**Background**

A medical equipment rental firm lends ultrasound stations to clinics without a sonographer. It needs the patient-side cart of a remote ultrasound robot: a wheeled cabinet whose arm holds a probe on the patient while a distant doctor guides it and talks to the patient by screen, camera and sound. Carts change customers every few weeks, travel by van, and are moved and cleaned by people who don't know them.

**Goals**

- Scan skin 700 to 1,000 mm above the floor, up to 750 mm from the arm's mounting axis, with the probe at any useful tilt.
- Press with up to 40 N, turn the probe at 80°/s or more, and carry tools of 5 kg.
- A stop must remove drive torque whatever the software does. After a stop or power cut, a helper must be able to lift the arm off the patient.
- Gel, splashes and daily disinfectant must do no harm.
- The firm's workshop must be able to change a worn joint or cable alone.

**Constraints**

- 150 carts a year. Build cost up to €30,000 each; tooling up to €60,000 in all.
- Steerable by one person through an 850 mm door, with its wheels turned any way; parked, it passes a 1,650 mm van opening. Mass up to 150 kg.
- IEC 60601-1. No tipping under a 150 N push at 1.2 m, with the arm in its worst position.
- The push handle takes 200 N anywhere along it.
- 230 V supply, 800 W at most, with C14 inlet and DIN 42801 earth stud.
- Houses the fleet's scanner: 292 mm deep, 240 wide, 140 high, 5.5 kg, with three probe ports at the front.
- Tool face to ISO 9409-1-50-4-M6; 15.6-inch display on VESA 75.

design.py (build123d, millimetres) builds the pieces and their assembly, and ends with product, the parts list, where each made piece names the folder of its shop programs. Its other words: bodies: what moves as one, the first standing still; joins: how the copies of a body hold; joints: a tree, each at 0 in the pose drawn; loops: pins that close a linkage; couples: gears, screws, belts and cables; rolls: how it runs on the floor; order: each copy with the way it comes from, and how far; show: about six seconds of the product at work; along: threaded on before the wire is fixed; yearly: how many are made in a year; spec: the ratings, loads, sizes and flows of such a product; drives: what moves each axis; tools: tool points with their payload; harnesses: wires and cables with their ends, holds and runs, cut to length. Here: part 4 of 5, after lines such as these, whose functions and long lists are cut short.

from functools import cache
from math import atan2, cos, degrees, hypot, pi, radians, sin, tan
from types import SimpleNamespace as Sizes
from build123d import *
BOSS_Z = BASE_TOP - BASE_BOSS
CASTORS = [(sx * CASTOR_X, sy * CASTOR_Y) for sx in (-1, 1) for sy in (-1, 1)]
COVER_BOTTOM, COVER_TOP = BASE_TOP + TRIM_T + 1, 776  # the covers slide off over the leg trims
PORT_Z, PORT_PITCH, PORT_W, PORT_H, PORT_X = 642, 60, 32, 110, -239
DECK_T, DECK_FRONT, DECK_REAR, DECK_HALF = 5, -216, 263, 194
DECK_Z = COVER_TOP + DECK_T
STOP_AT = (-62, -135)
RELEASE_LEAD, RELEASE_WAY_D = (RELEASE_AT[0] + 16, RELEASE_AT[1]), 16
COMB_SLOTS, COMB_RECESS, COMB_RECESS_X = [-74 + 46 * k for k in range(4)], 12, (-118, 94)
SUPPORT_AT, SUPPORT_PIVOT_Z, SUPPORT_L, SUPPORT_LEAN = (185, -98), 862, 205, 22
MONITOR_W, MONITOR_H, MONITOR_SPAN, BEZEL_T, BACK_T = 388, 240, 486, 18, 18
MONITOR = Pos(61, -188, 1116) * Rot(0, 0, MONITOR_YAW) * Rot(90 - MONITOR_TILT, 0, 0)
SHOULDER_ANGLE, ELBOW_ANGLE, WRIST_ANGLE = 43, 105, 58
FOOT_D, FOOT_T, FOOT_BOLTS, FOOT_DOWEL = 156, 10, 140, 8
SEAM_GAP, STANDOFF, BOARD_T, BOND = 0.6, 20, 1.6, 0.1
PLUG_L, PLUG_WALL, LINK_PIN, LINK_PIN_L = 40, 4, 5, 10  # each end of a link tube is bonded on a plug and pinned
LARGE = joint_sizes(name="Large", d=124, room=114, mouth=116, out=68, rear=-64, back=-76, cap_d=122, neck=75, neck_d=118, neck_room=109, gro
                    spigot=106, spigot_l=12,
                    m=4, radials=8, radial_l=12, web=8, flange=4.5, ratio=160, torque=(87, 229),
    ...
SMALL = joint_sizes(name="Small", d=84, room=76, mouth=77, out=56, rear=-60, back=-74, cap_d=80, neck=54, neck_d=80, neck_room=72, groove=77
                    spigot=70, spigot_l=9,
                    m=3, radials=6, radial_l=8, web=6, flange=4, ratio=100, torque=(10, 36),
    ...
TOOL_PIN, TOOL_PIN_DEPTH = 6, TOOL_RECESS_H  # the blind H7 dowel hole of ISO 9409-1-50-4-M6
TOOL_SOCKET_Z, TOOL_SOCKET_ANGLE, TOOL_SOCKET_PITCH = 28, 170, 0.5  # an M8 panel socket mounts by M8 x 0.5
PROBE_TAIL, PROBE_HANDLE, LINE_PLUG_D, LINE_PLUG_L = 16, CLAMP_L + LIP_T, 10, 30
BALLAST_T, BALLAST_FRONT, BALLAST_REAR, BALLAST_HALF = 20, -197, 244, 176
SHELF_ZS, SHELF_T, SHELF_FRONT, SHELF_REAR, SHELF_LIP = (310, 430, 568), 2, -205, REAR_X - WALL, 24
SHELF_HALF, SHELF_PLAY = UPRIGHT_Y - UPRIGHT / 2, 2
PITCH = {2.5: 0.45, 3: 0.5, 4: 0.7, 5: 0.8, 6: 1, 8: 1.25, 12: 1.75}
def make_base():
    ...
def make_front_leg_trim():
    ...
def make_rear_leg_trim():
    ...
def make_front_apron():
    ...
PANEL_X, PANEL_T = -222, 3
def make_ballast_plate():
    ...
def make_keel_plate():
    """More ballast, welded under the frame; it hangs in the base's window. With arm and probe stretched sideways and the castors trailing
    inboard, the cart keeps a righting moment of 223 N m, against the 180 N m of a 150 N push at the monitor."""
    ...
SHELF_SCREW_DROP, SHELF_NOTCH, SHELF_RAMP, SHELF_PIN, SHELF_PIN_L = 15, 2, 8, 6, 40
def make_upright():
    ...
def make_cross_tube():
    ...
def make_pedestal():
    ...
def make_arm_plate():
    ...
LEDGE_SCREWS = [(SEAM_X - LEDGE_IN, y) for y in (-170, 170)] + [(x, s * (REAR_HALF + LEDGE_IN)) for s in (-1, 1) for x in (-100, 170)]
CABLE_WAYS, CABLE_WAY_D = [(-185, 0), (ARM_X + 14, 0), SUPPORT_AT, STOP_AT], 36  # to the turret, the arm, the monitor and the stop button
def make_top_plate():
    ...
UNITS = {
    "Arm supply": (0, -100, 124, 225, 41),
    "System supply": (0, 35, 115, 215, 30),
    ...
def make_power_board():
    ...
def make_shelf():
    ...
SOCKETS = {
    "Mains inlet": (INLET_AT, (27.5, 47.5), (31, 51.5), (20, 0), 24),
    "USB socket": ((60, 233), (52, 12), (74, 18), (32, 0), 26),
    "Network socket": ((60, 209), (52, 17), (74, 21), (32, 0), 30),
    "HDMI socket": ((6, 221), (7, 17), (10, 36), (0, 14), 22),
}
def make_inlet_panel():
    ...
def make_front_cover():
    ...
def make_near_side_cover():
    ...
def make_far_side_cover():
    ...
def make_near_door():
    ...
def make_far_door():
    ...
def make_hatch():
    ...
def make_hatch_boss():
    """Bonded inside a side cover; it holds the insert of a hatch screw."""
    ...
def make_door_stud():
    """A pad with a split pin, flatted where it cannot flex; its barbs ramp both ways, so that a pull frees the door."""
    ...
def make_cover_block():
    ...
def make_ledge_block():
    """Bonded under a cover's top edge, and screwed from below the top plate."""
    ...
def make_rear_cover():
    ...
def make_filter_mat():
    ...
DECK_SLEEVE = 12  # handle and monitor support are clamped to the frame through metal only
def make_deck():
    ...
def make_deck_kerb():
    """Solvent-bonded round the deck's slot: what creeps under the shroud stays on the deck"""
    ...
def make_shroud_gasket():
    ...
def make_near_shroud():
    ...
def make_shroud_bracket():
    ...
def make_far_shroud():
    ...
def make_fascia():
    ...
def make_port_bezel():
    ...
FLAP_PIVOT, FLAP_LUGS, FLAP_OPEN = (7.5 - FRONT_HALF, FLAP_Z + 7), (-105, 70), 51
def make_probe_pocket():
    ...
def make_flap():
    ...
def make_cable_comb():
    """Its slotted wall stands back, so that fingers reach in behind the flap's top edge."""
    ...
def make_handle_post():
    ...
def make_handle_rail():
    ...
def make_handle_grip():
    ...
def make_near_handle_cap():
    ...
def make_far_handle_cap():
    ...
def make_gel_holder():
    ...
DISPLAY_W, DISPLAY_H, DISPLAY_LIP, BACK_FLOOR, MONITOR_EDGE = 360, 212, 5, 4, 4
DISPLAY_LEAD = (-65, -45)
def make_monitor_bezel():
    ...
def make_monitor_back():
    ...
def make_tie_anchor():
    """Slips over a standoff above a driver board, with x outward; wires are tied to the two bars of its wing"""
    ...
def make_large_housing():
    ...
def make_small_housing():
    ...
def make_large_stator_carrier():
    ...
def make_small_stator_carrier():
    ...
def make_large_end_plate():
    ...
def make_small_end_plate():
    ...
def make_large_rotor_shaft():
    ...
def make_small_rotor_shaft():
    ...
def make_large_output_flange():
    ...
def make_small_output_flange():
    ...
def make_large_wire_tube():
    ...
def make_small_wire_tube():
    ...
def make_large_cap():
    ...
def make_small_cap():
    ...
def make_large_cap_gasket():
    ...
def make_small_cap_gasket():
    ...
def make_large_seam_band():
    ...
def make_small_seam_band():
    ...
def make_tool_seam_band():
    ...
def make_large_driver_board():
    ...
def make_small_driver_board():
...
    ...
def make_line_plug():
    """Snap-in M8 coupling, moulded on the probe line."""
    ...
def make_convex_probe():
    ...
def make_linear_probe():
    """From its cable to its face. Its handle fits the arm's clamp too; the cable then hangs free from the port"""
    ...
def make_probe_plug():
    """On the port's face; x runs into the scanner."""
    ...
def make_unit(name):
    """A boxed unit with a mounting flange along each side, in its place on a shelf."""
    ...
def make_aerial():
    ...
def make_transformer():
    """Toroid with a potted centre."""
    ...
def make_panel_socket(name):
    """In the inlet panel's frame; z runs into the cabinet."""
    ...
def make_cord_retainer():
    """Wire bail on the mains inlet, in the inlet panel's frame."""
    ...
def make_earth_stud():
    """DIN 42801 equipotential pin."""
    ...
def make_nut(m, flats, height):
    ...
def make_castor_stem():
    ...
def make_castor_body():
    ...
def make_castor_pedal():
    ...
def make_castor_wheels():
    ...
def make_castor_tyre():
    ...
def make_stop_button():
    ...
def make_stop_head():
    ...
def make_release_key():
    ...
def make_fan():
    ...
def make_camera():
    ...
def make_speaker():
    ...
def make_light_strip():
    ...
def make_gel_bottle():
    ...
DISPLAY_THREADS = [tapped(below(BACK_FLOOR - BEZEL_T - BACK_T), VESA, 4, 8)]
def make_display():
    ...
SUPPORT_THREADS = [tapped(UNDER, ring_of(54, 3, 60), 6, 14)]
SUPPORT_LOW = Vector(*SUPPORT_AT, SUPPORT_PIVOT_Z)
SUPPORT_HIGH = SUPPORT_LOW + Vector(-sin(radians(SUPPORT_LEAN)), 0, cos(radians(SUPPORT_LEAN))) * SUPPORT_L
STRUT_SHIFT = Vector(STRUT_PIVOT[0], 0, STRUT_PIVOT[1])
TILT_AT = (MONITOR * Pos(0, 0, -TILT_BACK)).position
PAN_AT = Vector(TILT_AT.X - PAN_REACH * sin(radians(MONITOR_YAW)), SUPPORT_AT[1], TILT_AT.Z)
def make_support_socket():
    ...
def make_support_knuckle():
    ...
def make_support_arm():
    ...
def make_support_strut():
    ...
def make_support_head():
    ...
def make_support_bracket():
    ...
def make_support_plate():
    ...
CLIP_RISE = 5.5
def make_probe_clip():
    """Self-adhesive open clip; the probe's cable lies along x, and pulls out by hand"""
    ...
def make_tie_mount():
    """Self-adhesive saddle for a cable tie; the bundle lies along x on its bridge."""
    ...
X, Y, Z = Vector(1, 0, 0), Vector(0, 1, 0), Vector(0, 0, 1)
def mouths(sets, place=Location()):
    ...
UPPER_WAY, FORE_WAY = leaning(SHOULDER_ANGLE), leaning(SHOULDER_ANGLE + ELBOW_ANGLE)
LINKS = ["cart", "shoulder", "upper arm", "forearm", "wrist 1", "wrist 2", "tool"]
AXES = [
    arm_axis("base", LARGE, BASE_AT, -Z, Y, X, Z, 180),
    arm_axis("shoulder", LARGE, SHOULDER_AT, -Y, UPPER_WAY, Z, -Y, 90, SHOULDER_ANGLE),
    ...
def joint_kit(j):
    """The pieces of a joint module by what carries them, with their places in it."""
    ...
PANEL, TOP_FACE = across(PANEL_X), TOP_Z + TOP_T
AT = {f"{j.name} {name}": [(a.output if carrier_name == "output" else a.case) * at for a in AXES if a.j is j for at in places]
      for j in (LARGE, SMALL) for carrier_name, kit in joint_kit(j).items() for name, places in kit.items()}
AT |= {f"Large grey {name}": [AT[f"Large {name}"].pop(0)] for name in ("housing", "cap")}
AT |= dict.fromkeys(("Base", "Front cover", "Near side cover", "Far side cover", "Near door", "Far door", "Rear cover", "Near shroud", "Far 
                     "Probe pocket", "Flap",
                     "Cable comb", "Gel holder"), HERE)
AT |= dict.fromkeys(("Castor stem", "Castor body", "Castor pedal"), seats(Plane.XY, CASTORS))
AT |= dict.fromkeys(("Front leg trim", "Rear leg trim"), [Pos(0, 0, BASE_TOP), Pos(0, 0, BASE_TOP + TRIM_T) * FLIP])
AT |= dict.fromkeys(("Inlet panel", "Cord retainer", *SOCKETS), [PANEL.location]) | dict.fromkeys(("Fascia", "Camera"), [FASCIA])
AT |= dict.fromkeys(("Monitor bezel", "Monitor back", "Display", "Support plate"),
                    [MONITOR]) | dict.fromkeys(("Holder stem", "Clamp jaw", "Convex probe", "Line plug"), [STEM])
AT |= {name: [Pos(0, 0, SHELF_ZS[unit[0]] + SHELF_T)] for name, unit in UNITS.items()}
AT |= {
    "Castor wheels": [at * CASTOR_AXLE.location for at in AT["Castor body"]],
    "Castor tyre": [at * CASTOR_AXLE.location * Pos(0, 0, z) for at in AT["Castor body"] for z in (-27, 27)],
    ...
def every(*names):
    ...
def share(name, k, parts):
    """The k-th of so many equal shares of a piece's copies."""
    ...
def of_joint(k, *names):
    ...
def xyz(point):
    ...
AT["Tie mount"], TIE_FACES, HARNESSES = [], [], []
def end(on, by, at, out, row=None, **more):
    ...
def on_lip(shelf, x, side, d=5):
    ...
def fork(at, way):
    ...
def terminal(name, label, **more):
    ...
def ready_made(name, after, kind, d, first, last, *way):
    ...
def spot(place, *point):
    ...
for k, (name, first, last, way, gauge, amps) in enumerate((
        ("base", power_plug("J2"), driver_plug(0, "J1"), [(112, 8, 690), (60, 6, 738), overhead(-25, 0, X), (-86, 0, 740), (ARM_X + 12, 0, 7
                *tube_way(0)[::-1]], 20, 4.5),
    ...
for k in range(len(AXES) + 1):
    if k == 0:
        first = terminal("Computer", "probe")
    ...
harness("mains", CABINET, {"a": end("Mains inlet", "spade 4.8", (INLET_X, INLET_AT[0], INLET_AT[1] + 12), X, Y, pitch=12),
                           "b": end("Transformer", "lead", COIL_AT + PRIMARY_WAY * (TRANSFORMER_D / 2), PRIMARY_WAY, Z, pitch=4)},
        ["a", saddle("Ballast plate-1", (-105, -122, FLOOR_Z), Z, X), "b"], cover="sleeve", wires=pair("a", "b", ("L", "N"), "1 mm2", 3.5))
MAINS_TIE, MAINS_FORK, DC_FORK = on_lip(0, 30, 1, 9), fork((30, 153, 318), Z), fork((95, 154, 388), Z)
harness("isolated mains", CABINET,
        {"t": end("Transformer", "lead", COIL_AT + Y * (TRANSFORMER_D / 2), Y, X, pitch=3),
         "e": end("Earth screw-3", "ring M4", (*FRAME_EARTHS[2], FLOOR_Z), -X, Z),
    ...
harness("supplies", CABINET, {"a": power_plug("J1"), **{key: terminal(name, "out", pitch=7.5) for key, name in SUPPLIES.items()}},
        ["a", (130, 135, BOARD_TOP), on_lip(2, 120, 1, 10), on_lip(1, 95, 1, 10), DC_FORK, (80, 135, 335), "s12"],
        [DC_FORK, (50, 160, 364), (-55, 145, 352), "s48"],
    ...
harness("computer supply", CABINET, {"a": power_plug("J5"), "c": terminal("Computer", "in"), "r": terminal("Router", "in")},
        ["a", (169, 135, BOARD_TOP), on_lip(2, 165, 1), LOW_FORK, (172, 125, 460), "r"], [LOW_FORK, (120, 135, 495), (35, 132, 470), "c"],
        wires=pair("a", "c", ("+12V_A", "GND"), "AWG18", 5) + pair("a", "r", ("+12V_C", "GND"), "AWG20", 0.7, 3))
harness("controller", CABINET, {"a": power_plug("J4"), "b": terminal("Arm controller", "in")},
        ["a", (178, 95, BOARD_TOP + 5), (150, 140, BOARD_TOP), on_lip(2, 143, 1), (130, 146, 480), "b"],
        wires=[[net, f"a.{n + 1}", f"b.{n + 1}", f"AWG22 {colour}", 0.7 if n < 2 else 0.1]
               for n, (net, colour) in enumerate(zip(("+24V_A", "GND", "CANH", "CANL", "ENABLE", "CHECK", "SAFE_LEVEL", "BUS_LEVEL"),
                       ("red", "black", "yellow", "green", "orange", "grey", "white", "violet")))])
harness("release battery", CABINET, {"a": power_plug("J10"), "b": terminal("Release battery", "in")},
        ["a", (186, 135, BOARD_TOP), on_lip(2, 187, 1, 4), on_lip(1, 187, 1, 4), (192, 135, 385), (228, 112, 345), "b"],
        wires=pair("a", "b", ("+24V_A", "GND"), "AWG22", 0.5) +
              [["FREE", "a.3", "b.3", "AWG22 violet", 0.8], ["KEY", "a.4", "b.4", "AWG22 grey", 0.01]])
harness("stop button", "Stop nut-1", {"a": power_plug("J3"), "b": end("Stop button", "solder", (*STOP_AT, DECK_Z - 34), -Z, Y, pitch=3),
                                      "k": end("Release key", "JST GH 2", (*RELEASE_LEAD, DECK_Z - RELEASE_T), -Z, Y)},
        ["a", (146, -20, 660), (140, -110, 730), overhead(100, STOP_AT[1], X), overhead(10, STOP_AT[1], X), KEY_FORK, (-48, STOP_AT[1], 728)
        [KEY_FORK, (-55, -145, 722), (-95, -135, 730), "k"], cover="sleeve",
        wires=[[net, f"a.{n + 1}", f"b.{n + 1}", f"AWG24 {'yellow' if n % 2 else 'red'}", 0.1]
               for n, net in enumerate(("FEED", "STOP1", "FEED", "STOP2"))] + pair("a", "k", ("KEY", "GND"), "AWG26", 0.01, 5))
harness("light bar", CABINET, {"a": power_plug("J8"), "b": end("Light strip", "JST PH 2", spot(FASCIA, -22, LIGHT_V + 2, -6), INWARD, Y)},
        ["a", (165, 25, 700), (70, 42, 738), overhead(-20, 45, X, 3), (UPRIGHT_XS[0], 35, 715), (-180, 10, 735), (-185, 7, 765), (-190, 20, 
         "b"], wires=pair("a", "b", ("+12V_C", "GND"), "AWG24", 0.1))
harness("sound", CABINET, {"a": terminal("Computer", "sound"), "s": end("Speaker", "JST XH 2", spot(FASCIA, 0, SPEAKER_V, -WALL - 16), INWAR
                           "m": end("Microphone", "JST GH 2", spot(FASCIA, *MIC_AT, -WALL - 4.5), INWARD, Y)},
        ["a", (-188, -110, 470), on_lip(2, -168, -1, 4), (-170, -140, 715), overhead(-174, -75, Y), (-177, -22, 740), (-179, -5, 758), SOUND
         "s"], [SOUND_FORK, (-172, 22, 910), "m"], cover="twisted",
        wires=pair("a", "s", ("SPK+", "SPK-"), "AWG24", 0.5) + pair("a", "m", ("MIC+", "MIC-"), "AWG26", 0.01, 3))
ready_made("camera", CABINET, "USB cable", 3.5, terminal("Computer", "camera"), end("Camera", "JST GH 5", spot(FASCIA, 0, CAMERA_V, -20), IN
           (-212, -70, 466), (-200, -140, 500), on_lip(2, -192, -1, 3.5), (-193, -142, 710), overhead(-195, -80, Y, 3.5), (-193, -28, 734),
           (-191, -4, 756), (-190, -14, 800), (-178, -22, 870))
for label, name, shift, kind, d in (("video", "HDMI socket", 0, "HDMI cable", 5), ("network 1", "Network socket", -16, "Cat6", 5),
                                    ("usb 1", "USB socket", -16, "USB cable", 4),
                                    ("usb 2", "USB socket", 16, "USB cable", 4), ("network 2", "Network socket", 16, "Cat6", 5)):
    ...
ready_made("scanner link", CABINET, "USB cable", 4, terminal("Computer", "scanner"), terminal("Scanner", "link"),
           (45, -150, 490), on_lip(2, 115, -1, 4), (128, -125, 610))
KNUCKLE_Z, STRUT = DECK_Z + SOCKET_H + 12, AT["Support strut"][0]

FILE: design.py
ready_made("monitor", "Display screw-4", "black USB cable", 4, terminal("Computer", "monitor"),
           end("Display", "USB-C", spot(MONITOR, *DISPLAY_LEAD, BACK_FLOOR - BEZEL_T - BACK_T), -MONITOR.z_axis.direction, MONITOR.x_axis.direction),
           (80, -142, 478), on_lip(2, 165, -1, 4), (*SUPPORT_AT, 720), (*SUPPORT_AT, DECK_Z + 15), (SUPPORT_AT[0], SUPPORT_AT[1] - 32, KNUCKLE_Z),
           (148, -128, 850),
           *({"tie": "Support strut-1", **fork(spot(STRUT, -9.2, -10, z), STRUT.z_axis.direction)} for z in (65, 135)), (78, -104, 1025),
           (40, -92, 1058))
CLIPS = [{"by": f"Probe clip-{k + 1}", **fork(spot(at, 0, 0, CLIP_RISE), at.x_axis.direction)} for k, at in enumerate(AT["Probe clip"])]
PROBE_END = Vector(PORT_X - 80, PORT_PITCH, PORT_Z)
ready_made("probe", "Probe plug-1", "ultrasound probe cable", 6, end("Scanner", "mould", PROBE_END, -X, drawn="Probe plug-1"),
           end("Linear probe", "mould", AT["Linear probe"][0].position, X),
           (-368, 70, 692), (-338, 88, 750), (-242, 112, 843), CLIPS[0], (-40, 125, 835), (95, 100, 798), (128, -60, 798), (165, -170, 798),
           (232, -232, 775), (265, -266, 732),
           CLIPS[1], (254, -264, 605), (220, -255, 542), (165, -248, 515), (111, -243, 550), (81, -243, 628), (COMB_SLOTS[3], -236, 696),
           (COMB_SLOTS[3], -212, 716), (COMB_SLOTS[3], -200, 710), (COMB_SLOTS[3] - 5, -188, 672))

SCREWS = {
    "Frame screw": "ISO4762 M8x25", "Earth screw": "ISO7380 M4x8", "Transformer screw": "ISO4762 M8x90",
    "Shelf screw": "ISO7380 M4x35",
    "Unit screw": "ISO7380 M4x8", "Board screw": "ISO7380 M3x6", "Socket screw": "ISO7380 M3x8", "Panel screw": "ISO7380 M4x35",
    "Block screw": "ISO7380 M4x16",
    "Ledge screw": "ISO7380 M4x16", "Hatch screw": "ISO7380 M4x12", "Holder screw": "ISO7380 M4x8", "Fan screw": "TAPPING 4.8x13",
    "Rear screw": "ISO7380 M4x8",
    "Deck screw": "ISO10642 M6x30", "Shroud screw": "ISO7380 M4x10", "Camera screw": "TAPPING 2.9x9.5", "Handle screw": "ISO4762 M6x40",
    "Rail screw": "ISO10642 M6x16",
    "Grip screw": "ISO10642 M5x12", "Support screw": "ISO4762 M6x40", "Monitor screw": "TAPPING 3.5x25", "Display screw": "ISO7380 M4x12",
    "Foot screw": "ISO4762 M8x20", "Large reducer screw": "ISO4762 M4x25", "Large shaft screw": "ISO4762 M3x8", "Large plate screw": "ISO4762 M3x12",
    "Large brake screw": "ISO4762 M3x20", "Large flange screw": "ISO4762 M4x10", "Large cap screw": "ISO4762 M3x8",
    "Large seam screw": "ISO10642 M4x12",
    "Small reducer screw": "ISO4762 M3x20", "Small shaft screw": "ISO4762 M3x6", "Small plate screw": "ISO4762 M3x12",
    "Small brake screw": "ISO4762 M3x20",
    "Small flange screw": "ISO4762 M3x8", "Small cap screw": "ISO4762 M3x8", "Small seam screw": "ISO10642 M3x8", "Sensor screw": "ISO4762 M6x16",
    "Adapter screw": "ISO10642 M4x16", "Stem screw": "ISO10642 M4x20", "Jaw screw": "ISO10642 M3x20"}


def placed(piece, name):
    return [at * piece for at in AT[name]]


def screws(name):
    return placed(make_screw(SCREWS[name]), name)


if __name__ == "__main__":
    assembly = Compound(children=[
        *placed(make_base(), "Base"),  # Base
        *placed(make_front_leg_trim(), "Front leg trim"),  # Front leg trim
        *placed(make_rear_leg_trim(), "Rear leg trim"),  # Rear leg trim
        *placed(make_front_apron(), "Front apron"),  # Front apron
        *placed(make_castor_stem(), "Castor stem"),  # Castor stem
        *placed(make_castor_body(), "Castor body"),  # Castor body
        *placed(make_castor_pedal(), "Castor pedal"),  # Castor pedal
        *placed(make_castor_wheels(), "Castor wheels"),  # Castor wheels
        *placed(make_castor_tyre(), "Castor tyre"),  # Castor tyre
        *placed(make_ballast_plate(), "Ballast plate"),  # Ballast plate
        *placed(make_keel_plate(), "Keel plate"),  # Keel plate
        *placed(make_upright(), "Upright"),  # Upright
        *placed(make_cross_tube(), "Cross tube"),  # Cross tube
        *placed(make_top_plate(), "Top plate"),  # Top plate
        *placed(make_pedestal(), "Pedestal"),  # Pedestal
        *placed(make_arm_plate(), "Arm plate"),  # Arm plate
        *screws("Frame screw"),  # Frame screw
        *placed(make_ring(4.3, 8, 0, 0.5), "Earth washer"),  # Earth washer
        *screws("Earth screw"),  # Earth screw
        *placed(make_transformer(), "Transformer"),  # Transformer
        *screws("Transformer screw"),  # Transformer screw
        *placed(make_shelf(), "Shelf"),  # Shelf
        *placed(make_ring(0, SHELF_PIN, 0, SHELF_PIN_L, 0.6), "Shelf pin"),  # Shelf pin
        *placed(make_clinch_nut(4), "Shelf nut"),  # Shelf nut
        *screws("Shelf screw"),  # Shelf screw
        *placed(make_clinch_nut(4), "Unit nut"),  # Unit nut
        *placed(make_clinch_nut(4), "Rear nut"),  # Rear nut
        *placed(make_clinch_nut(3), "Board nut"),  # Board nut
        *placed(make_unit("Arm supply"), "Arm supply"),  # Arm supply
        *placed(make_unit("System supply"), "System supply"),  # System supply
        *placed(make_unit("Control supply"), "Control supply"),  # Control supply
        *placed(make_unit("Release battery"), "Release battery"),  # Release battery
        *placed(make_unit("Computer"), "Computer"),  # Computer
        *placed(make_unit("Arm controller"), "Arm controller"),  # Arm controller
        *placed(make_unit("Router"), "Router"),  # Router
        *placed(make_unit("Scanner"), "Scanner"),  # Scanner
        *placed(make_unit("Shunt regulator"), "Shunt regulator"),  # Shunt regulator
        *screws("Unit screw"),  # Unit screw
        *placed(make_standoff(), "Board standoff"),  # Board standoff
        *placed(make_power_board(), "Power board"),  # Power board
        *screws("Board screw"),  # Board screw
        *placed(make_inlet_panel(), "Inlet panel"),  # Inlet panel
        *placed(make_panel_socket("Mains inlet"), "Mains inlet"),  # Mains inlet
        *placed(make_cord_retainer(), "Cord retainer"),  # Cord retainer
        *placed(make_panel_socket("USB socket"), "USB socket"),  # USB socket
        *placed(make_panel_socket("Network socket"), "Network socket"),  # Network socket
        *placed(make_panel_socket("HDMI socket"), "HDMI socket"),  # HDMI socket
        *screws("Socket screw"),  # Socket screw
        *placed(make_earth_stud(), "Earth stud"),  # Earth stud
        *placed(make_ring(6.4, 11, 0, 0.7), "Stud washer"),  # Stud washer
        *placed(make_nut(6, 10, 5.2), "Earth nut"),  # Earth nut
        *placed(make_ring(4.3, 10, 0, BALLAST_FRONT - PANEL_X - PANEL_T), "Panel spacer"),  # Panel spacer
        *screws("Panel screw"),  # Panel screw
        *placed(make_cable_bush(CABLE_WAY_D), "Cable bush"),  # Cable bush
        *placed(make_cable_bush(RELEASE_WAY_D), "Lead bush"),  # Lead bush
        *placed(make_tie_mount(), "Tie mount"),  # Tie mount
        *placed(make_front_cover(), "Front cover"),  # Front cover
        *placed(make_near_side_cover(), "Near side cover"),  # Near side cover
        *placed(make_far_side_cover(), "Far side cover"),  # Far side cover
        *placed(make_cover_block(), "Cover block"),  # Cover block
        *placed(make_ring(4, 5, -6, 0), "Block insert"),  # Block insert
        *screws("Block screw"),  # Block screw
        *placed(make_ledge_block(), "Ledge block"),  # Ledge block
        *placed(make_ring(4, 5, -6, 0), "Ledge insert"),  # Ledge insert
        *screws("Ledge screw"),  # Ledge screw
        *placed(make_near_door(), "Near door"),  # Near door
        *placed(make_far_door(), "Far door"),  # Far door
        *placed(make_door_stud(), "Door stud"),  # Door stud
        *placed(make_hatch(), "Hatch"),  # Hatch
        *placed(make_hatch_boss(), "Hatch boss"),  # Hatch boss
        *placed(make_ring(4, 5, -6, 0), "Hatch insert"),  # Hatch insert
        *screws("Hatch screw"),  # Hatch screw
        *placed(make_aerial(), "Aerial"),  # Aerial
        *placed(make_probe_pocket(), "Probe pocket"),  # Probe pocket
        *placed(make_flap(), "Flap"),  # Flap
        *placed(make_cable_comb(), "Cable comb"),  # Cable comb
        *placed(make_ring(0, 3, 0, 16, 0.3), "Flap pin"),  # Flap pin
        *placed(make_ring(0, 6, 0, 2), "Flap magnet"),  # Flap magnet
        *placed(make_ring(0, 6, 0, 3), "Pocket magnet"),  # Pocket magnet
        *placed(make_linear_probe(), "Linear probe"),  # Linear probe
        *placed(make_probe_plug(), "Probe plug"),  # Probe plug
        *placed(make_gel_holder(), "Gel holder"),  # Gel holder
        *placed(make_clinch_nut(4), "Holder nut"),  # Holder nut
        *screws("Holder screw"),  # Holder screw
        *placed(make_probe_clip(), "Probe clip"),  # Probe clip
        *placed(make_gel_bottle(), "Gel bottle"),  # Gel bottle
        *placed(make_rear_cover(), "Rear cover"),  # Rear cover
        *placed(make_fan(), "Fan"),  # Fan
        *screws("Fan screw"),  # Fan screw
        *placed(make_filter_mat(), "Filter mat"),  # Filter mat
        *screws("Rear screw"),  # Rear screw
        *placed(make_deck(), "Deck"),  # Deck
        *placed(make_deck_kerb(), "Deck kerb"),  # Deck kerb
        *placed(make_ring(6.4, 16, 0, COVER_TOP - TOP_FACE), "Deck spacer"),  # Deck spacer
        *placed(make_ring(6.4, DECK_SLEEVE, 0, DECK_T), "Deck sleeve"),  # Deck sleeve
        *screws("Deck screw"),  # Deck screw
        *placed(make_stop_button(), "Stop button"),  # Stop button
        *placed(make_stop_head(), "Stop head"),  # Stop head
        *placed(make_nut(16, 19, 4), "Stop nut"),  # Stop nut
        *placed(make_release_key(), "Release key"),  # Release key
        *placed(make_near_shroud(), "Near shroud"),  # Near shroud
        *placed(make_far_shroud(), "Far shroud"),  # Far shroud
        *placed(make_shroud_gasket(), "Shroud gasket"),  # Shroud gasket
        *placed(make_shroud_bracket(), "Shroud bracket"),  # Shroud bracket
        *screws("Shroud screw"),  # Shroud screw
        *placed(make_port_bezel(), "Port bezel"),  # Port bezel
        *placed(make_fascia(), "Fascia"),  # Fascia
        *placed(make_camera(), "Camera"),  # Camera
        *screws("Camera screw"),  # Camera screw
        *placed(make_speaker(), "Speaker"),  # Speaker
        *placed(make_ring(0, 9.7, -4.5, 0), "Microphone"),  # Microphone
        *placed(make_light_strip(), "Light strip"),  # Light strip
        *placed(make_handle_post(), "Handle post"),  # Handle post
        *screws("Handle screw"),  # Handle screw
        *placed(make_handle_rail(), "Handle rail"),  # Handle rail
        *screws("Rail screw"),  # Rail screw
        *placed(make_handle_grip(), "Handle grip"),  # Handle grip
        *screws("Grip screw"),  # Grip screw
        *placed(make_near_handle_cap(), "Near handle cap"),  # Near handle cap
        *placed(make_far_handle_cap(), "Far handle cap"),  # Far handle cap
        *placed(make_support_socket(), "Support socket"),  # Support socket
        *screws("Support screw"),  # Support screw
        *placed(make_support_knuckle(), "Support knuckle"),  # Support knuckle
        *placed(make_support_arm(), "Support arm"),  # Support arm
        *placed(make_support_strut(), "Support strut"),  # Support strut
        *placed(make_support_head(), "Support head"),  # Support head
        *placed(make_support_bracket(), "Support bracket"),  # Support bracket
        *placed(make_support_plate(), "Support plate"),  # Support plate
        *placed(make_monitor_bezel(), "Monitor bezel"),  # Monitor bezel
        *placed(make_display(), "Display"),  # Display
        *placed(make_monitor_back(), "Monitor back"),  # Monitor back
        *screws("Monitor screw"),  # Monitor screw
        *screws("Display screw"),  # Display screw
        *placed(make_arm_foot(), "Arm foot"),  # Arm foot
        *placed(make_ring(0, FOOT_DOWEL, 0, 20, 0.6), "Foot dowel"),  # Foot dowel
        *screws("Foot screw"),  # Foot screw
        *placed(make_large_housing(), "Large grey housing"),  # Large grey housing
        *placed(make_large_cap(), "Large grey cap"),  # Large grey cap
        *placed(make_large_housing(), "Large housing"),  # Large housing
        *placed(make_reducer_case(LARGE), "Large reducer case"),  # Large reducer case
        *placed(make_reducer_output(LARGE), "Large reducer output"),  # Large reducer output
        *placed(make_wave_generator(LARGE), "Large wave generator"),  # Large wave generator
        *screws("Large reducer screw"),  # Large reducer screw
        *placed(make_large_rotor_shaft(), "Large rotor shaft"),  # Large rotor shaft
        *screws("Large shaft screw"),  # Large shaft screw
        *placed(make_rotor(LARGE), "Large rotor"),  # Large rotor
        *placed(make_large_stator_carrier(), "Large stator carrier"),  # Large stator carrier
        *placed(make_stator(LARGE), "Large stator"),  # Large stator
        *placed(make_bearing_ring(LARGE.bearing, LARGE.bearing_top, False), "Large rotor bearing inner"),  # Large rotor bearing inner
        *placed(make_bearing_ring(LARGE.bearing, LARGE.bearing_top, True), "Large rotor bearing outer"),  # Large rotor bearing outer
        *placed(make_large_end_plate(), "Large end plate"),  # Large end plate
        *screws("Large plate screw"),  # Large plate screw
        *placed(make_brake_body(LARGE), "Large brake"),  # Large brake
        *placed(make_brake_disc(LARGE), "Large brake disc"),  # Large brake disc
        *screws("Large brake screw"),  # Large brake screw
        *placed(make_large_output_flange(), "Large output flange"),  # Large output flange
        *placed(make_o_ring(LARGE.mouth - 4), "Large seal"),  # Large seal
        *screws("Large flange screw"),  # Large flange screw
        *placed(make_large_wire_tube(), "Large wire tube"),  # Large wire tube
        *placed(make_bearing_ring(LARGE.inner_bearing, LARGE.inner_top, False), "Large tube bearing inner"),  # Large tube bearing inner
        *placed(make_bearing_ring(LARGE.inner_bearing, LARGE.inner_top, True), "Large tube bearing outer"),  # Large tube bearing outer
        *placed(make_output_encoder(LARGE), "Large output encoder"),  # Large output encoder
        *placed(make_motor_encoder(LARGE), "Large motor encoder"),  # Large motor encoder
        *placed(make_standoff(), "Large standoff"),  # Large standoff
        *placed(make_large_driver_board(), "Large driver board"),  # Large driver board
        *placed(make_board_bush(LARGE), "Large board bush"),  # Large board bush
        *placed(make_large_cap(), "Large cap"),  # Large cap
        *placed(make_large_cap_gasket(), "Large cap gasket"),  # Large cap gasket
        *screws("Large cap screw"),  # Large cap screw
        *screws("Large seam screw"),  # Large seam screw
        *placed(make_large_seam_band(), "Large seam band"),  # Large seam band
        *placed(make_small_housing(), "Small housing"),  # Small housing
        *placed(make_reducer_case(SMALL), "Small reducer case"),  # Small reducer case
        *placed(make_reducer_output(SMALL), "Small reducer output"),  # Small reducer output
        *placed(make_wave_generator(SMALL), "Small wave generator"),  # Small wave generator
        *screws("Small reducer screw"),  # Small reducer screw
        *placed(make_small_rotor_shaft(), "Small rotor shaft"),  # Small rotor shaft
        *screws("Small shaft screw"),  # Small shaft screw
        *placed(make_rotor(SMALL), "Small rotor"),  # Small rotor
        *placed(make_small_stator_carrier(), "Small stator carrier"),  # Small stator carrier
        *placed(make_stator(SMALL), "Small stator"),  # Small stator
        *placed(make_bearing_ring(SMALL.bearing, SMALL.bearing_top, False), "Small rotor bearing inner"),  # Small rotor bearing inner
        *placed(make_bearing_ring(SMALL.bearing, SMALL.bearing_top, True), "Small rotor bearing outer"),  # Small rotor bearing outer
        *placed(make_small_end_plate(), "Small end plate"),  # Small end plate
        *screws("Small plate screw"),  # Small plate screw
        *placed(make_brake_body(SMALL), "Small brake"),  # Small brake
        *placed(make_brake_disc(SMALL), "Small brake disc"),  # Small brake disc
        *screws("Small brake screw"),  # Small brake screw
        *placed(make_small_output_flange(), "Small output flange"),  # Small output flange
        *placed(make_o_ring(SMALL.mouth - 4), "Small seal"),  # Small seal
        *screws("Small flange screw"),  # Small flange screw
        *placed(make_small_wire_tube(), "Small wire tube"),  # Small wire tube
        *placed(make_bearing_ring(SMALL.inner_bearing, SMALL.inner_top, False), "Small tube bearing inner"),  # Small tube bearing inner
        *placed(make_bearing_ring(SMALL.inner_bearing, SMALL.inner_top, True), "Small tube bearing outer"),  # Small tube bearing outer
        *placed(make_output_encoder(SMALL), "Small output encoder"),  # Small output encoder
        *placed(make_motor_encoder(SMALL), "Small motor encoder"),  # Small motor encoder
        *placed(make_standoff(), "Small standoff"),  # Small standoff
        *placed(make_small_driver_board(), "Small driver board"),  # Small driver board
        *placed(make_board_bush(SMALL), "Small board bush"),  # Small board bush
        *placed(make_small_cap(), "Small cap"),  # Small cap
        *placed(make_small_cap_gasket(), "Small cap gasket"),  # Small cap gasket
        *screws("Small cap screw"),  # Small cap screw
        *screws("Small seam screw"),  # Small seam screw
        *placed(make_small_seam_band(), "Small seam band"),  # Small seam band
        *placed(make_tie_anchor(), "Tie anchor"),  # Tie anchor
        *placed(make_upper_arm_collar(), "Upper arm collar"),  # Upper arm collar
        *placed(make_upper_arm_tube(), "Upper arm tube"),  # Upper arm tube
        *placed(make_elbow_bend(), "Elbow bend"),  # Elbow bend
        *placed(make_forearm_tube(), "Forearm tube"),  # Forearm tube
        *placed(make_forearm_collar(), "Forearm collar"),  # Forearm collar
        *placed(make_ring(0, LINK_PIN, 0, LINK_PIN_L, 0.5), "Link pin"),  # Link pin
        *placed(make_tool_ring(), "Tool ring"),  # Tool ring
        *placed(make_tie_mount(), "Tool tie mount"),  # Tool tie mount
        *placed(make_tool_seam_band(), "Tool seam band"),  # Tool seam band
        *placed(make_tool_socket(), "Tool socket"),  # Tool socket
        *placed(make_sensor_plug(), "Sensor plug"),  # Sensor plug
        *placed(make_ring(0, TOOL_PIN, 0, 12, 0.5), "Sensor dowel"),  # Sensor dowel
        *placed(make_force_sensor(), "Force sensor"),  # Force sensor
        *screws("Sensor screw"),  # Sensor screw
        *placed(make_holder_adapter(), "Holder adapter"),  # Holder adapter
        *screws("Adapter screw"),  # Adapter screw
        *placed(make_holder_stem(), "Holder stem"),  # Holder stem
        *screws("Stem screw"),  # Stem screw
        *placed(make_o_ring(LINE_PLUG_D), "Plug seal"),  # Plug seal
        *placed(make_line_plug(), "Line plug"),  # Line plug
        *placed(make_set_screw(), "Plug screw"),  # Plug screw
        *placed(make_clamp_liner(), "Clamp liner"),  # Clamp liner
        *placed(make_clamp_lip(), "Clamp lip"),  # Clamp lip
        *placed(make_convex_probe(), "Convex probe"),  # Convex probe
        *placed(make_clamp_jaw(), "Clamp jaw"),  # Clamp jaw
        *screws("Jaw screw"),  # Jaw screw
    ])


# ======== Pieces

def made(material, finish, *names):
    return {name: {"folder": name.lower().replace("grey ", "").replace(" ", "_"), "material": material, "finish": finish} for name in names}


def unit(sold_as, material, finish, grams, threads=()):
    return {"bought": sold_as, "material": material, "finish": finish, "grams": grams, **({"threads": threads} if threads else {})}


def female(sets):
    return [{"male": False, "d": s.d, "pitch": s.pitch, "from": xyz(at.position), "to": xyz((at * Pos(0, 0, -s.depth)).position)} for s in sets
            for at in mouths([s])]


def thread(male, d, z0, z1, pitch=None):
    return {"male": male, "d": d, "pitch": pitch or PITCH[d], "from": [0, 0, z0], "to": [0, 0, z1]}

WHITE, GREY, PALE, BLACK = "#f4f4f4 paint", "#636363 paint", "#d4d4d6 paint", "black plastic"
STANDOFF_UNIT = unit("hexagon standoff M3 x 20, male and female", "brass", "nickel", 4.5,
                     [thread(True, 3, 0, -6), thread(False, 3, STANDOFF, STANDOFF - 7)])
CASTOR = "medical twin-wheel castor 125 mm with total lock and M12 stem, 100 kg"
SUPPORT = "gas-spring monitor arm with torque hinges, VESA 75, 2 to 5 kg"
INLET = "IEC C14 inlet with two-pole switch, two fuses T 5 A, 250 V, and cord retainer"
STOP = "emergency stop button 16 mm, two NC contacts, turn to release"


def joint_pieces(j, reducer, reducer_grams, motor, motor_grams, brake, brake_grams, bearings):
    """Each bearing is (its name, the grams of both rings together)."""
    pieces = {**{name: unit(reducer, "steel", "steel", grams, female(sets)) for name, grams, sets in
                 zip(("reducer case", "reducer output", "wave generator"), reducer_grams, ([], output_threads(j), input_threads(j)))},
              "stator": unit(motor, "steel", "copper", motor_grams[0]), "rotor": unit(motor, "steel", "nickel", motor_grams[1]),
              "brake": unit(brake, "steel", "zinc steel", brake_grams[0]), "brake disc": unit(brake, "steel", "blackened steel", brake_grams[1]),
              **{f"{place} bearing {ring}": unit(name, "steel", "steel", round(grams * thirds / 3))
                 for place, (name, grams) in zip(("rotor", "tube"), bearings) for ring, thirds in (("inner", 2), ("outer", 1))},
              **{f"{place} encoder": unit(f"magnetic nonius code disc, {code.pairs} pole pairs of {code.pole} mm, {metal} hub of bore {bore} H6", metal,
                                          "black paint", grams)
                 for place, code, metal, bore, grams in (("motor", j.motor_code, "steel", j.ring_seat, 33),
                                                         ("output", j.output_code, "aluminium", j.tube_seat, round(1.3 * j.tube)))},
              "board bush": unit(f"snap-in bush for a {j.board_hole} mm hole", "nylon", BLACK, 0.3),
              "seal": {"bought": f"ORING {j.mouth - 4}x2"}, "standoff": STANDOFF_UNIT}
    return {**{f"{j.name} {name}": piece for name, piece in pieces.items()}, **made("aluminium A356", WHITE, f"{j.name} housing"),
            **made("PA12", WHITE, f"{j.name} cap"),
            **made("aluminium 6061-T6", "aluminium", *(f"{j.name} {name}" for name in ("stator carrier", "end plate", "output flange", "wire tube"))),
            **made("steel C45", "blackened steel", f"{j.name} rotor shaft"), **made("FR4", "green plastic", f"{j.name} driver board"),
            **made("foam", "black rubber", f"{j.name} cap gasket")}


PIECES = {
    **made("aluminium A356", GREY, "Base", "Elbow bend", "Large grey housing"),
    **made("mild steel S235", PALE, "Ballast plate", "Keel plate", "Upright", "Cross tube", "Top plate", "Pedestal", "Arm plate"),
    **made("steel DC01", "zinc steel", "Shelf"),
    **made("ABS V0", "#f4f4f4 plastic", "Front cover", "Near side cover", "Far side cover", "Near door", "Far door", "Rear cover", "Deck",
           "Deck kerb", "Hatch", "Front apron", "Monitor back"),
    **made("ABS V0", "#d4d4d6 plastic", "Front leg trim", "Rear leg trim"),
    **made("ABS V0", GREY, "Monitor bezel"),
    **made("ABS V0", "#636363 plastic", "Near shroud", "Far shroud"),
    **made("steel DC01", WHITE, "Inlet panel"),
    **made("PA12", GREY, "Port bezel", "Cable comb", "Large grey cap"),
    **made("PA12", "#484848 paint", "Near handle cap", "Far handle cap"),
    **made("PA12", "#8c8c8e paint", "Fascia"),
    **made("PA12", WHITE, "Flap"),
    **made("PA12", "dark grey plastic", "Probe pocket", "Hatch boss", "Door stud", "Cover block", "Ledge block", "Tie anchor"),
    **made("aluminium 6061-T6", GREY, "Arm foot", "Upper arm collar", "Upper arm tube", "Forearm collar", "Forearm tube", "Tool ring",
           "Holder adapter", "Handle post", "Handle rail"),
    **made("aluminium 6061-T6", "aluminium", "Shroud bracket", "Holder stem", "Clamp jaw"),
    **made("aluminium 6063-T6", WHITE, "Handle grip"),
    **made("aluminium 5052-H32", "aluminium", "Gel holder"),
    **made("foam", "black rubber", "Filter mat", "Shroud gasket"),
    **made("silicone", "black rubber", "Clamp liner", "Clamp lip"),
    **made("FR4", "green plastic", "Power board"),
    **made("silicone", "#636363 rubber", "Large seam band", "Tool seam band"),
    **made("silicone", "white rubber", "Small seam band"),
    **joint_pieces(LARGE, "hollow-shaft strain wave reducer with crossed roller bearing, high-torque series SHG-25-160-2UH, 160:1, 87 N m",
                   (1428, 420, 200),
                   "frameless torque motor 85x13 with a 10k winding thermistor, 48 V, 1.4 N m", (332, 120),
                   "spring-applied brake 48 V 6 W, 2 N m, keyed hub of bore 49", (300, 45),
                   (("thin section ball bearing 6810, 50x65x7", 52), ("thin section ball bearing 6707, 35x44x5", 15))),
    **joint_pieces(SMALL, "hollow-shaft strain wave reducer with crossed roller bearing, high-torque series SHG-14-100-2UH, 100:1, 10 N m",
                   (483, 142, 70),
                   "frameless torque motor 60x10, 48 V, 0.5 N m", (138, 54),
                   "spring-applied brake 48 V 6 W, 0.5 N m, keyed hub of bore 29.5", (130, 20),
                   (("thin section ball bearing 6806, 30x42x7", 26), ("thin section ball bearing 6703, 17x23x4", 4))),
    **{name: {"bought": size} for name, size in SCREWS.items()},
    **{name: {"bought": size} for name, size in (("Earth nut", "ISO4032 M6"), ("Block insert", "INSERT M4x6"),
            ("Ledge insert", "INSERT M4x6"), ("Holder nut", "CLINCH M4"), ("Unit nut", "CLINCH M4"), ("Rear nut", "CLINCH M4"),
                                                 ("Board nut", "CLINCH M3"), ("Flap pin", "ISO2338 3x16"), ("Foot dowel", "ISO2338 8x20"),
                                                 ("Sensor dowel", "ISO2338 6x12"), ("Flap magnet", "MAGNET 6x2"), ("Pocket magnet", "MAGNET 6x3"),
                                                 ("Shelf pin", "ISO2338 6x40"), ("Shelf nut", "CLINCH M4"), ("Link pin", "ISO2338 5x10"),
                                                 ("Hatch insert", "INSERT M4x6"), ("Plug seal", "ORING 10x2"), ("Plug screw", "ISO4026 M4x8"))},
    "Earth washer": unit("toothed lock washer DIN 6798 A 4.3", "spring steel", "zinc steel", 0.2),
    **dict.fromkeys(("Tie mount", "Tool tie mount"), unit("self-adhesive cable tie mount 19 x 19", "nylon", "white plastic", 1)),
    "Board standoff": STANDOFF_UNIT,
    "Panel spacer": unit("aluminium spacer 4.3 x 10 x 22", "aluminium", "aluminium", 4),
    "Deck spacer": unit("aluminium spacer 6.4 x 16 x 18", "aluminium", "aluminium", 8),
    "Deck sleeve": unit("aluminium spacer 6.4 x 12 x 5", "aluminium", "aluminium", 1),
    "Stud washer": unit("toothed lock washer DIN 6798 A 6.4", "spring steel", "zinc steel", 0.4),
    "Cable bush": unit("snap-in cable grommet for a 36 mm hole", "nylon", BLACK, 3),
    "Lead bush": unit("snap-in cable grommet for a 16 mm hole", "nylon", BLACK, 1),
    "Probe clip": unit("self-adhesive cable clip for 6 mm", "nylon", "white plastic", 1),
    "Shunt regulator": unit("shunt regulator with brake resistor for 48 V drives, clamps at 54 V", "aluminium", "aluminium", 150),
    "Castor stem": unit(CASTOR, "steel", "zinc steel", 110, [thread(True, 12, BOSS_Z, BOSS_Z + 20)]),
    "Castor body": unit(CASTOR, "nylon", "#b4b4ba plastic", 400),
    "Castor pedal": unit(CASTOR, "nylon", "#505050 plastic", 30),
    "Castor wheels": unit(CASTOR, "nylon", "#b4b4ba plastic", 260),
    "Castor tyre": unit(CASTOR, "polyurethane", "#505050 plastic", 70),
    "Transformer": unit("medical toroidal isolating transformer 230 V / 230 V, 1000 VA, with inrush limiter and thermal fuse", "steel", BLACK, 8000),
    "Arm supply": unit("enclosed medical power supply 48 V 500 W", "aluminium", "aluminium", 980),
    "System supply": unit("enclosed medical power supply 12 V 200 W", "aluminium", "aluminium", 660),
    "Control supply": unit("enclosed medical power supply 24 V 100 W", "aluminium", "aluminium", 340),
    "Release battery": unit("enclosed DC UPS with protected lithium battery 20 Wh, 24 V in, 48 V 1 A out, with remote on input", "aluminium",
                            "black paint", 420),
    "Release key": unit("sealed self-adhesive membrane key 46 x 14, one NO contact", "PET", "dark grey plastic", 1),
    "Computer": unit("fanless medical box computer with an isolated USB port, 12 V 60 W", "aluminium", "dark grey paint", 2600),
    "Arm controller": unit("six-axis motion controller with CAN, 24 V 15 W", "aluminium", "blue paint", 800),
    "Router": unit("industrial 5G router with four SMA aerial sockets, 12 V 8 W", "steel", "black paint", 400),
    "Aerial": unit("self-adhesive 5G antenna, 600 to 6000 MHz, with coaxial lead and SMA plug", "ABS", BLACK, 7),
    "Scanner": unit("colour Doppler ultrasound front end with three probe ports, 12 V 20 W", "steel", GREY, 5500),
    "Mains inlet": unit(INLET, "nylon", BLACK, 45),
    "Cord retainer": unit(INLET, "spring steel", "steel", 2),
    "USB socket": unit("panel feed-through with two USB-A sockets", "nylon", BLACK, 25),
    "Network socket": unit("panel feed-through with two RJ45 sockets", "nylon", BLACK, 30),
    "HDMI socket": unit("panel feed-through with an HDMI socket", "nylon", "nickel", 10),
    "Earth stud": unit("equipotential earth stud DIN 42801, M6", "brass", "nickel", 12, [thread(True, 6, 0, 12)]),
    "Stop button": unit(STOP, "nylon", "white plastic", 22, [thread(True, 16, 0, -14, 1)]),
    "Stop head": unit(STOP, "nylon", "#e01414 plastic", 10),
    "Stop nut": unit("panel nut M16x1", "brass", "nickel", 4, [thread(False, 16, 0, 4, 1)]),
    "Fan": unit("axial fan 120 x 25, 12 V 2 W", "PBT", BLACK, 130),
    "Camera": unit("USB camera module with autofocus, 5 V 1 W", "aluminium", GREY, 70),
    "Speaker": unit("speaker 50 mm, 8 ohm 3 W", "steel", BLACK, 45),
    "Microphone": unit("electret microphone 9.7 x 4.5", "aluminium", "aluminium", 1),
    "Light strip": unit("LED light bar 12 V 1 W with diffuser", "PC", "#19c8f0 plastic", 8),
    "Support socket": unit(SUPPORT, "aluminium", WHITE, 220, female(SUPPORT_THREADS)),
    "Support knuckle": unit(SUPPORT, "aluminium", "#8c8c8e paint", 260),
    "Support arm": unit(SUPPORT, "aluminium", WHITE, 520),
    "Support strut": unit(SUPPORT, "steel", GREY, 260),
    "Support head": unit(SUPPORT, "aluminium", WHITE, 150),
    "Support bracket": unit(SUPPORT, "aluminium", WHITE, 90),
    "Support plate": unit(SUPPORT, "aluminium", WHITE, 100),
    "Display": unit("open-frame display 15.6 inch with USB-C, 12 W", "glass", BLACK, 1300, female(DISPLAY_THREADS)),
    "Force sensor": unit("six-axis force and torque sensor 200 N with terminated CAN, 12 to 48 V 2 W", "aluminium", GREY, 290,
                         female(SENSOR_THREADS)),
    "Tool socket": unit("M8 panel socket, 4 pins, mounting thread M8x0.5", "brass", "nickel", 4,
                        [thread(True, 8, 0, -9, TOOL_SOCKET_PITCH), thread(True, 8, 1.5, 5, 1)]),
    "Sensor plug": unit("M8 angled plug, 4 pins", "nylon", "dark grey plastic", 6, [thread(False, 8, 1.5, 5.5, 1)]),
    "Convex probe": unit("USB convex array ultrasound probe 3.5 MHz with its own beamformer, type BF, 5 V 2.5 W", "ABS", "white plastic", 160),
    "Line plug": unit("M8 snap-in cable plug, 4 pins, screened", "nylon", "white plastic", 5),
    "Linear probe": unit("linear array ultrasound probe 7.5 MHz", "ABS", "white plastic", 90),
    "Probe plug": unit("ultrasound probe connector, 156 pins", "zinc", "#4a4a4a paint", 260),
    "Gel bottle": {**unit("bottle of ultrasound gel 250 ml", "PE", "white plastic", 280), "prop": True},
}

# ======== Bodies, joins and joints

SEAMS = [[*share("Large seam screw", k, 5), f"Large seam band-{k + 1}"] for k in range(5)]
SEAMS += [[*share("Small seam screw", k, 4), band] for k, band in enumerate(every("Small seam band", "Tool seam band"))]
MONITOR_PIECES = every("Monitor bezel", "Display", "Monitor back", "Monitor screw", "Display screw")
BODIES = {
    "cart": ["Base-1"],
    "shoulder": [*SEAMS[1]],
    "upper arm": every("Upper arm collar", "Upper arm tube") + share("Link pin", 0, 2) + SEAMS[2] + SEAMS[3],
    "forearm": every("Elbow bend", "Forearm tube", "Forearm collar") + share("Link pin", 1, 2) + SEAMS[4] + SEAMS[5],
    "wrist 1": [*SEAMS[6]],
    "wrist 2": [*SEAMS[7]],
    "tool": every("Tool ring", "Tool socket", "Sensor plug", "Sensor dowel", "Force sensor", "Sensor screw", "Holder adapter", "Adapter screw",
                  "Holder stem", "Stem screw", "Clamp liner", "Convex probe", "Clamp jaw", "Jaw screw", "Clamp lip", "Tool tie mount", "Plug seal",
                  "Line plug", "Plug screw") + SEAMS[8],
    "flap": every("Flap", "Cable comb", "Flap magnet"),
    "stop head": ["Stop head-1"],
    "monitor": ["Support plate-1", *MONITOR_PIECES],
    **{f"support {part}": [f"Support {part}-1"] for part in ("knuckle", "arm", "strut", "head", "bracket")},
}


def joined(how, *pairs):
    """Pairs of piece names: each copy of the first is joined to the first copy of the second."""
    return [[copy, f"{other}-1", how] for name, other in pairs for copy in every(name)]


def joint(name, on, moves, at, axis, kind="hinge", **more):
    return {"name": name, "type": kind, "on": on, "moves": moves, "at": xyz(at), "axis": xyz(axis), **more}


def shelf_nuts(k):
    nuts = [nut for n, name in enumerate(UNITS) if UNITS[name][0] == k for nut in share("Unit nut", n, len(UNITS))]
    return nuts + share("Shelf nut", k, 3) + (share("Rear nut", 0, 2), [], share("Rear nut", 1, 2) + every("Board nut"))[k]


COVERS = every("Front cover", "Near side cover", "Far side cover")
JOINS = [
    *joined("weld", ("Upright", "Ballast plate"), ("Upright", "Top plate"), ("Cross tube", "Top plate"), ("Pedestal", "Top plate"),
            ("Arm plate", "Pedestal"), ("Keel plate", "Ballast plate")),
    *(["Cross tube-1", upright, "weld"] for upright in share("Upright", 0, 2)),
    *joined("glue", ("Front leg trim", "Base"), ("Rear leg trim", "Base"), ("Front apron", "Base"), ("Port bezel", "Front cover"),
            ("Fascia", "Front cover"), ("Speaker", "Fascia"), ("Microphone", "Fascia"), ("Light strip", "Fascia"),
            ("Probe pocket", "Near side cover"), ("Flap pin", "Probe pocket"), ("Pocket magnet", "Probe pocket"), ("Cable comb", "Flap"),
            ("Flap magnet", "Cable comb"), ("Filter mat", "Rear cover"), ("Near handle cap", "Handle grip"), ("Far handle cap", "Handle grip"),
            ("Upper arm collar", "Upper arm tube"), ("Forearm collar", "Forearm tube"), ("Elbow bend", "Forearm tube"), ("Release key", "Deck"),
            ("Tool tie mount", "Tool ring"), ("Deck kerb", "Deck"), ("Shroud gasket", "Near shroud")),
    *([*both, "press"] for both in zip(every("Link pin"), every("Upper arm collar", "Forearm collar", "Elbow bend"))),
    *([*both, "press"] for both in zip(every("Shelf pin"), every("Upright") * len(SHELF_ZS))),
    *([copy, cover, "glue"] for k, cover in enumerate(COVERS) for copy in share("Cover block", k, 3) + share("Ledge block", k, 3)),
    *([copy, panel, "glue"] for k, panel in enumerate(every("Near door", "Far door")) for copy in share("Door stud", k, 2)),
    *([copy, cover, "glue"] for k, cover in enumerate(COVERS[1:]) for copy in share("Hatch boss", k, 2) + share("Aerial", k, 2)),
    *([copy, cover, "snap"] for k, cover in enumerate(COVERS[1:]) for copy in share("Door stud", k, 2)),
    *joined("snap", ("Cable bush", "Top plate"), ("Lead bush", "Top plate")),
    *([nut, f"Shelf-{k + 1}", "press"] for k in range(3) for nut in shelf_nuts(k)),
    *joined("press", ("Probe plug", "Scanner")),
    *([*both, "glue"] for both in zip(every("Shroud bracket", "Tie mount"), every("Near shroud", "Far shroud") + TIE_FACES)),
    *([*both, "glue"] for both in zip(every("Clamp liner", "Clamp lip"), every("Holder stem", "Clamp jaw") * 2)),
    ["Probe clip-1", "Far shroud-1", "glue"],
    ["Probe clip-2", "Gel holder-1", "glue"],
    *joined("press", ("Holder nut", "Gel holder"), ("Foot dowel", "Arm plate")),
    *([*both, "press"] for both in zip(every("Block insert", "Ledge insert", "Hatch insert"), every("Cover block", "Ledge block", "Hatch boss"))),
    *joined("rests", ("Gel bottle", "Gel holder"), ("Linear probe", "Probe pocket")),
]
JOINTS = [joint(a.name, LINKS[k], LINKS[k + 1], a.at, a.sense, range=a.range) for k, a in enumerate(AXES)]
# The monitor stands in the shoulder's circle: the base turns right round only with the monitor swung aside and the upper arm upright.
# In other poses the controller's limits keep the arm off the monitor, and the folded wrist off the shoulder.
JOINTS[0]["after"] = {"monitor swivel": 45, "shoulder": -SHOULDER_ANGLE}
# With its two code discs pulled off, a module comes apart by its screws.
MODULE_JOINS = [("rotor", "rotor shaft", "glue"), ("stator", "stator carrier", "glue"), ("wire tube", "output flange", "glue"),
                ("cap gasket", "cap", "glue"), ("rotor bearing inner", "rotor shaft", "press"), ("motor encoder", "rotor shaft", "glue"),
                ("output encoder", "wire tube", "glue"), ("tube bearing inner", "output encoder", "press"), ("board bush", "driver board", "snap")]
# The ratings are the reducers': for their full life at 2000 rpm, and at start and stop. They allow 140 and 14 N m as the average of a cycle.
# With the probe alone the stretched arm asks 91 N m of the shoulder, and with 5 kg 137 N m. At 65% efficiency that takes 1.32 of its motor's
#     1.4 N m, or 8.7 A; the brake holds 320 N m, and 2400 rpm give 90 degrees a second.
# With 5 kg the wrist bears 11.3 N m: 0.17 of 0.5 N m, 1.9 A, and a brake of 50 N m.
COUPLES, DRIVES = [], []
for k, a in enumerate(AXES):
    rides = k < 2  # the first two modules ride on the link that they move
    carriers = {"case": LINKS[k + rides], "output": LINKS[k + 1 - rides], "rotor": f"{a.name} rotor"}
    for carrier_name, kit in joint_kit(a.j).items():
        BODIES.setdefault(carriers[carrier_name], []).extend(of_joint(k, *kit))
    BODIES[carriers["case"]] += share("Tie anchor", k, len(AXES))
    JOINS += [[*of_joint(k, first, second), how] for first, second, how in MODULE_JOINS]
    JOINTS.append(joint(carriers["rotor"], carriers["case"], carriers["rotor"], a.at, a.sense))
    COUPLES.append({"follows": carriers["rotor"], "drive": a.name, "ratio": a.j.ratio if rides else -a.j.ratio,
                    "between": of_joint(k, "wave generator", "reducer output"), "unit": True})
    DRIVES.append({"joint": a.name, "by": of_joint(k, "stator", "rotor"), "rated": a.j.torque[0], "peak": a.j.torque[1], "speed": 90, "brake": True})
for k, castor in enumerate(CASTORS):
    n = k + 1
    BODIES |= {f"castor {n}": [f"Castor body-{n}", f"Castor pedal-{n}"], f"wheel {n}": [f"Castor wheels-{n}", *share("Castor tyre", k, 4)]}
    JOINTS += [joint(f"castor {n}", "cart", f"castor {n}", (*castor, BOSS_Z - 20), Z),
               joint(f"wheel {n}", f"castor {n}", f"wheel {n}", AT["Castor wheels"][k].position, Y)]
# The monitor support's stops lie inside it; only the travel that this cart uses is listed
JOINTS += [
    joint("flap", "cart", "flap", (0, *FLAP_PIVOT), X, range=[0, FLAP_OPEN], holds_by=every("Flap magnet", "Pocket magnet")),
    joint("stop", "cart", "stop head", (*STOP_AT, DECK_Z), -Z, "slide", range=[0, 4], holds_by=every("Stop button", "Stop head")),
    joint("monitor swivel", "cart", "support knuckle", SUPPORT_LOW, Z, range=[0, 90], holds_by=every("Support socket", "Support knuckle")),
    joint("monitor reach", "support knuckle", "support arm", SUPPORT_LOW, Y, range=[0, 25], holds_by=every("Support knuckle", "Support arm")),
    joint("monitor strut", "support knuckle", "support strut", SUPPORT_LOW + STRUT_SHIFT, Y),
    joint("monitor level", "support arm", "support head", SUPPORT_HIGH, Y),
    joint("monitor pan", "support head", "support bracket", PAN_AT, Z, range=[-6, 30], holds_by=every("Support head", "Support bracket")),
    joint("monitor tilt", "support bracket", "monitor", TILT_AT, MONITOR.x_axis.direction, range=[-10, 12],
          holds_by=every("Support bracket", "Support plate")),
]

# ======== Order of assembly
# Every screw of the arm, the handle and the frame, and each castor stem, is set with medium threadlocker.
# The covers go on last, so that each comes off with arm, deck, handle and monitor in place.


def put(copies, *moves, **more):
    """A step; the moves lead from the piece's place outward. A piece's name stands for all its copies."""
    copies = copies if isinstance(copies, list) else [copies] if copies[0] == "@" else every(copies)
    if len(moves) == 1:
        more |= {"from": xyz(moves[0].normalized()), "travel": round(moves[0].length)}
    elif moves:
        more["path"] = [xyz(move) for move in moves]
    return {"put": copies, **more}


def driven(copies, travel=40):
    """A step for each screw, along its own axis."""
    return [put([copy], AT[copy.rsplit("-", 1)[0]][int(copy.rsplit("-", 1)[1]) - 1].z_axis.direction * travel) for copy in copies]


def group(name, steps, *moves):
    """Pieces that are built aside, and then put in as one."""
    return [{"group": name, "steps": steps}, put(f"@{name}", *moves)]


def module(k, *moves):
    a = AXES[k]
    front, rear = a.way * 160, a.way * -160

    def fit(way, *names):
        return put(of_joint(k, *names), way)
    return group(f"{a.name} module", [
        put(of_joint(k, "reducer case", "reducer output", "wave generator")),
        *group(f"{a.name} rotor", [put(of_joint(k, "rotor shaft")), fit(front, "rotor")], rear),
        *([fit(rear, "shaft screw")] if a.j is LARGE else driven(of_joint(k, "shaft screw"))), fit(rear, "housing"), fit(rear, "stator carrier"),
        fit(front, "reducer screw"), fit(rear, "stator"), fit(rear, "rotor bearing inner", "rotor bearing outer"), fit(rear, "end plate"),
        fit(rear, "plate screw"),
        fit(rear, "brake", "brake disc"), fit(rear, "brake screw"), fit(rear, "motor encoder"),
        *group(f"{a.name} flange", [put(of_joint(k, "output flange")), put(of_joint(k, "seal"), in_place="opened")], front),
        fit(front, "flange screw"), fit(front, "wire tube"),
        *group(f"{a.name} encoder", [put(of_joint(k, "output encoder")), fit(front, "tube bearing inner", "tube bearing outer")], rear),
        put(of_joint(k, "standoff")[:3], rear), fit(rear, "driver board"), fit(rear, "board bush"), put(of_joint(k, "standoff")[3:], rear),
        put(share("Tie anchor", k, len(AXES)), rear)], *moves)


def seam(k):
    return [*driven(SEAMS[k][:-1]), put(SEAMS[k][-1:], in_place="opened")]


def cap_steps(k):
    way = AXES[k].way
    return [*group(f"{AXES[k].name} cap", [put(of_joint(k, "cap")), put(of_joint(k, "cap gasket"), way * 20)], way * -60),
            put(of_joint(k, "cap screw"), way * -60)]


def shelf_steps(k):
    units = [(name, share("Unit screw", n, len(UNITS))) for n, name in enumerate(UNITS) if UNITS[name][0] == k]
    steps = [put([f"Shelf-{k + 1}"]), *driven(shelf_nuts(k), 20), *(put(part, Z * 170) for both in units for part in both)]
    steps += [put(name, Z * 170) for name in ("Board standoff", "Power board", "Board screw") if k == 2]
    return [*group(f"shelf {k + 1}", steps, Z * (SHELF_NOTCH + 0.2), Y * -SHELF_PLAY / 2, X * 650), put(share("Shelf screw", k, 3), Y * 100)]


def cover_steps(k, inward):
    return [put([COVERS[k]]), put(share("Cover block", k, 3), inward * 120),
            *(put(share(name, k, 3), Z * -30) for name in ("Block insert", "Ledge block", "Ledge insert"))]


def cover_screws(k):
    """The lower screws come from under the base, the upper ones in through the open back."""
    steps = [put(share("Block screw", k, 3), Z * -200)]
    for n in (2 * k, 2 * k + 1):
        inward = Y if LEDGE_SCREWS[n][1] < 0 else -Y
        round_upright = [] if k else [inward * -15, X * 70]
        steps.append(put([f"Ledge screw-{n + 1}"], Z * -25, *round_upright, inward * 120, X * 520))
    return steps


def side_steps(k, inward):
    bosses = [step for boss, insert in zip(share("Hatch boss", k, 2), share("Hatch insert", k, 2))
              for step in group(boss.lower().replace("-", " "), [put([boss]), put([insert], inward * -20)], inward * 30)]
    return [*cover_steps(k + 1, inward), *bosses, put(share("Aerial", k, 2), inward * 30)]


def door_steps(k, outward):
    side = ("Near", "Far")[k]
    return [put(share("Hatch", k, 2), outward * 40), put(share("Hatch screw", k, 2), outward * 140),
            *group(f"{side.lower()} door", [put(f"{side} door"), put(share("Door stud", k, 2), outward * -30)], outward * 40)]


ORDER = [
    put("Base"),
    *(put([*share("Castor tyre", k, 4), *(f"Castor {part}-{k + 1}" for part in ("stem", "body", "pedal", "wheels"))], Z * -60) for k in range(4)),
    *group("frame", [put("Ballast plate"), put("Keel plate", Z * -60),
                     *(put(name, Z * 60) for name in ("Upright", "Cross tube", "Top plate", "Pedestal", "Arm plate", "Foot dowel"))], Z * 60),
    put("Frame screw", Z * -200),
    *driven(every("Shelf pin"), 60),
    *(put(name, Z * -60, Y * 40, X * -600) for name in ("Cable bush", "Lead bush")),
    *(put(name, Z * 40) for name in ("Earth washer", "Earth screw")),
    put("Transformer", Z * 20, X * -500),
    put("Transformer screw", Z * 110, X * -450),
    *group("inlet panel", [put("Inlet panel"), *(put(name, X * -50) for name in (*SOCKETS, "Socket screw", "Cord retainer", "Earth stud")),
                           put("Stud washer", X * 50), put("Earth nut", X * 50)], X * -200),
    put("Panel spacer", Z * 8, Y * -400),
    put("Panel screw", X * -200),
    *(step for k in range(3) for step in shelf_steps(k)),
    *driven(every("Tie mount"), 12),
    put("Arm foot", Z * 40),
    put("Foot screw", Z * 80),
    *module(0, Z * 40),
    *seam(0),
    *module(1, Y * 150),
    *seam(1),
    *group("upper arm", [put("Upper arm tube"), put(["Upper arm collar-1"], UPPER_WAY * -50), put(["Upper arm collar-2"], UPPER_WAY * 50),
                         *driven(share("Link pin", 0, 2))], UPPER_WAY * 100),
    *seam(2),
    *module(2, UPPER_WAY * 100),
    *seam(3),
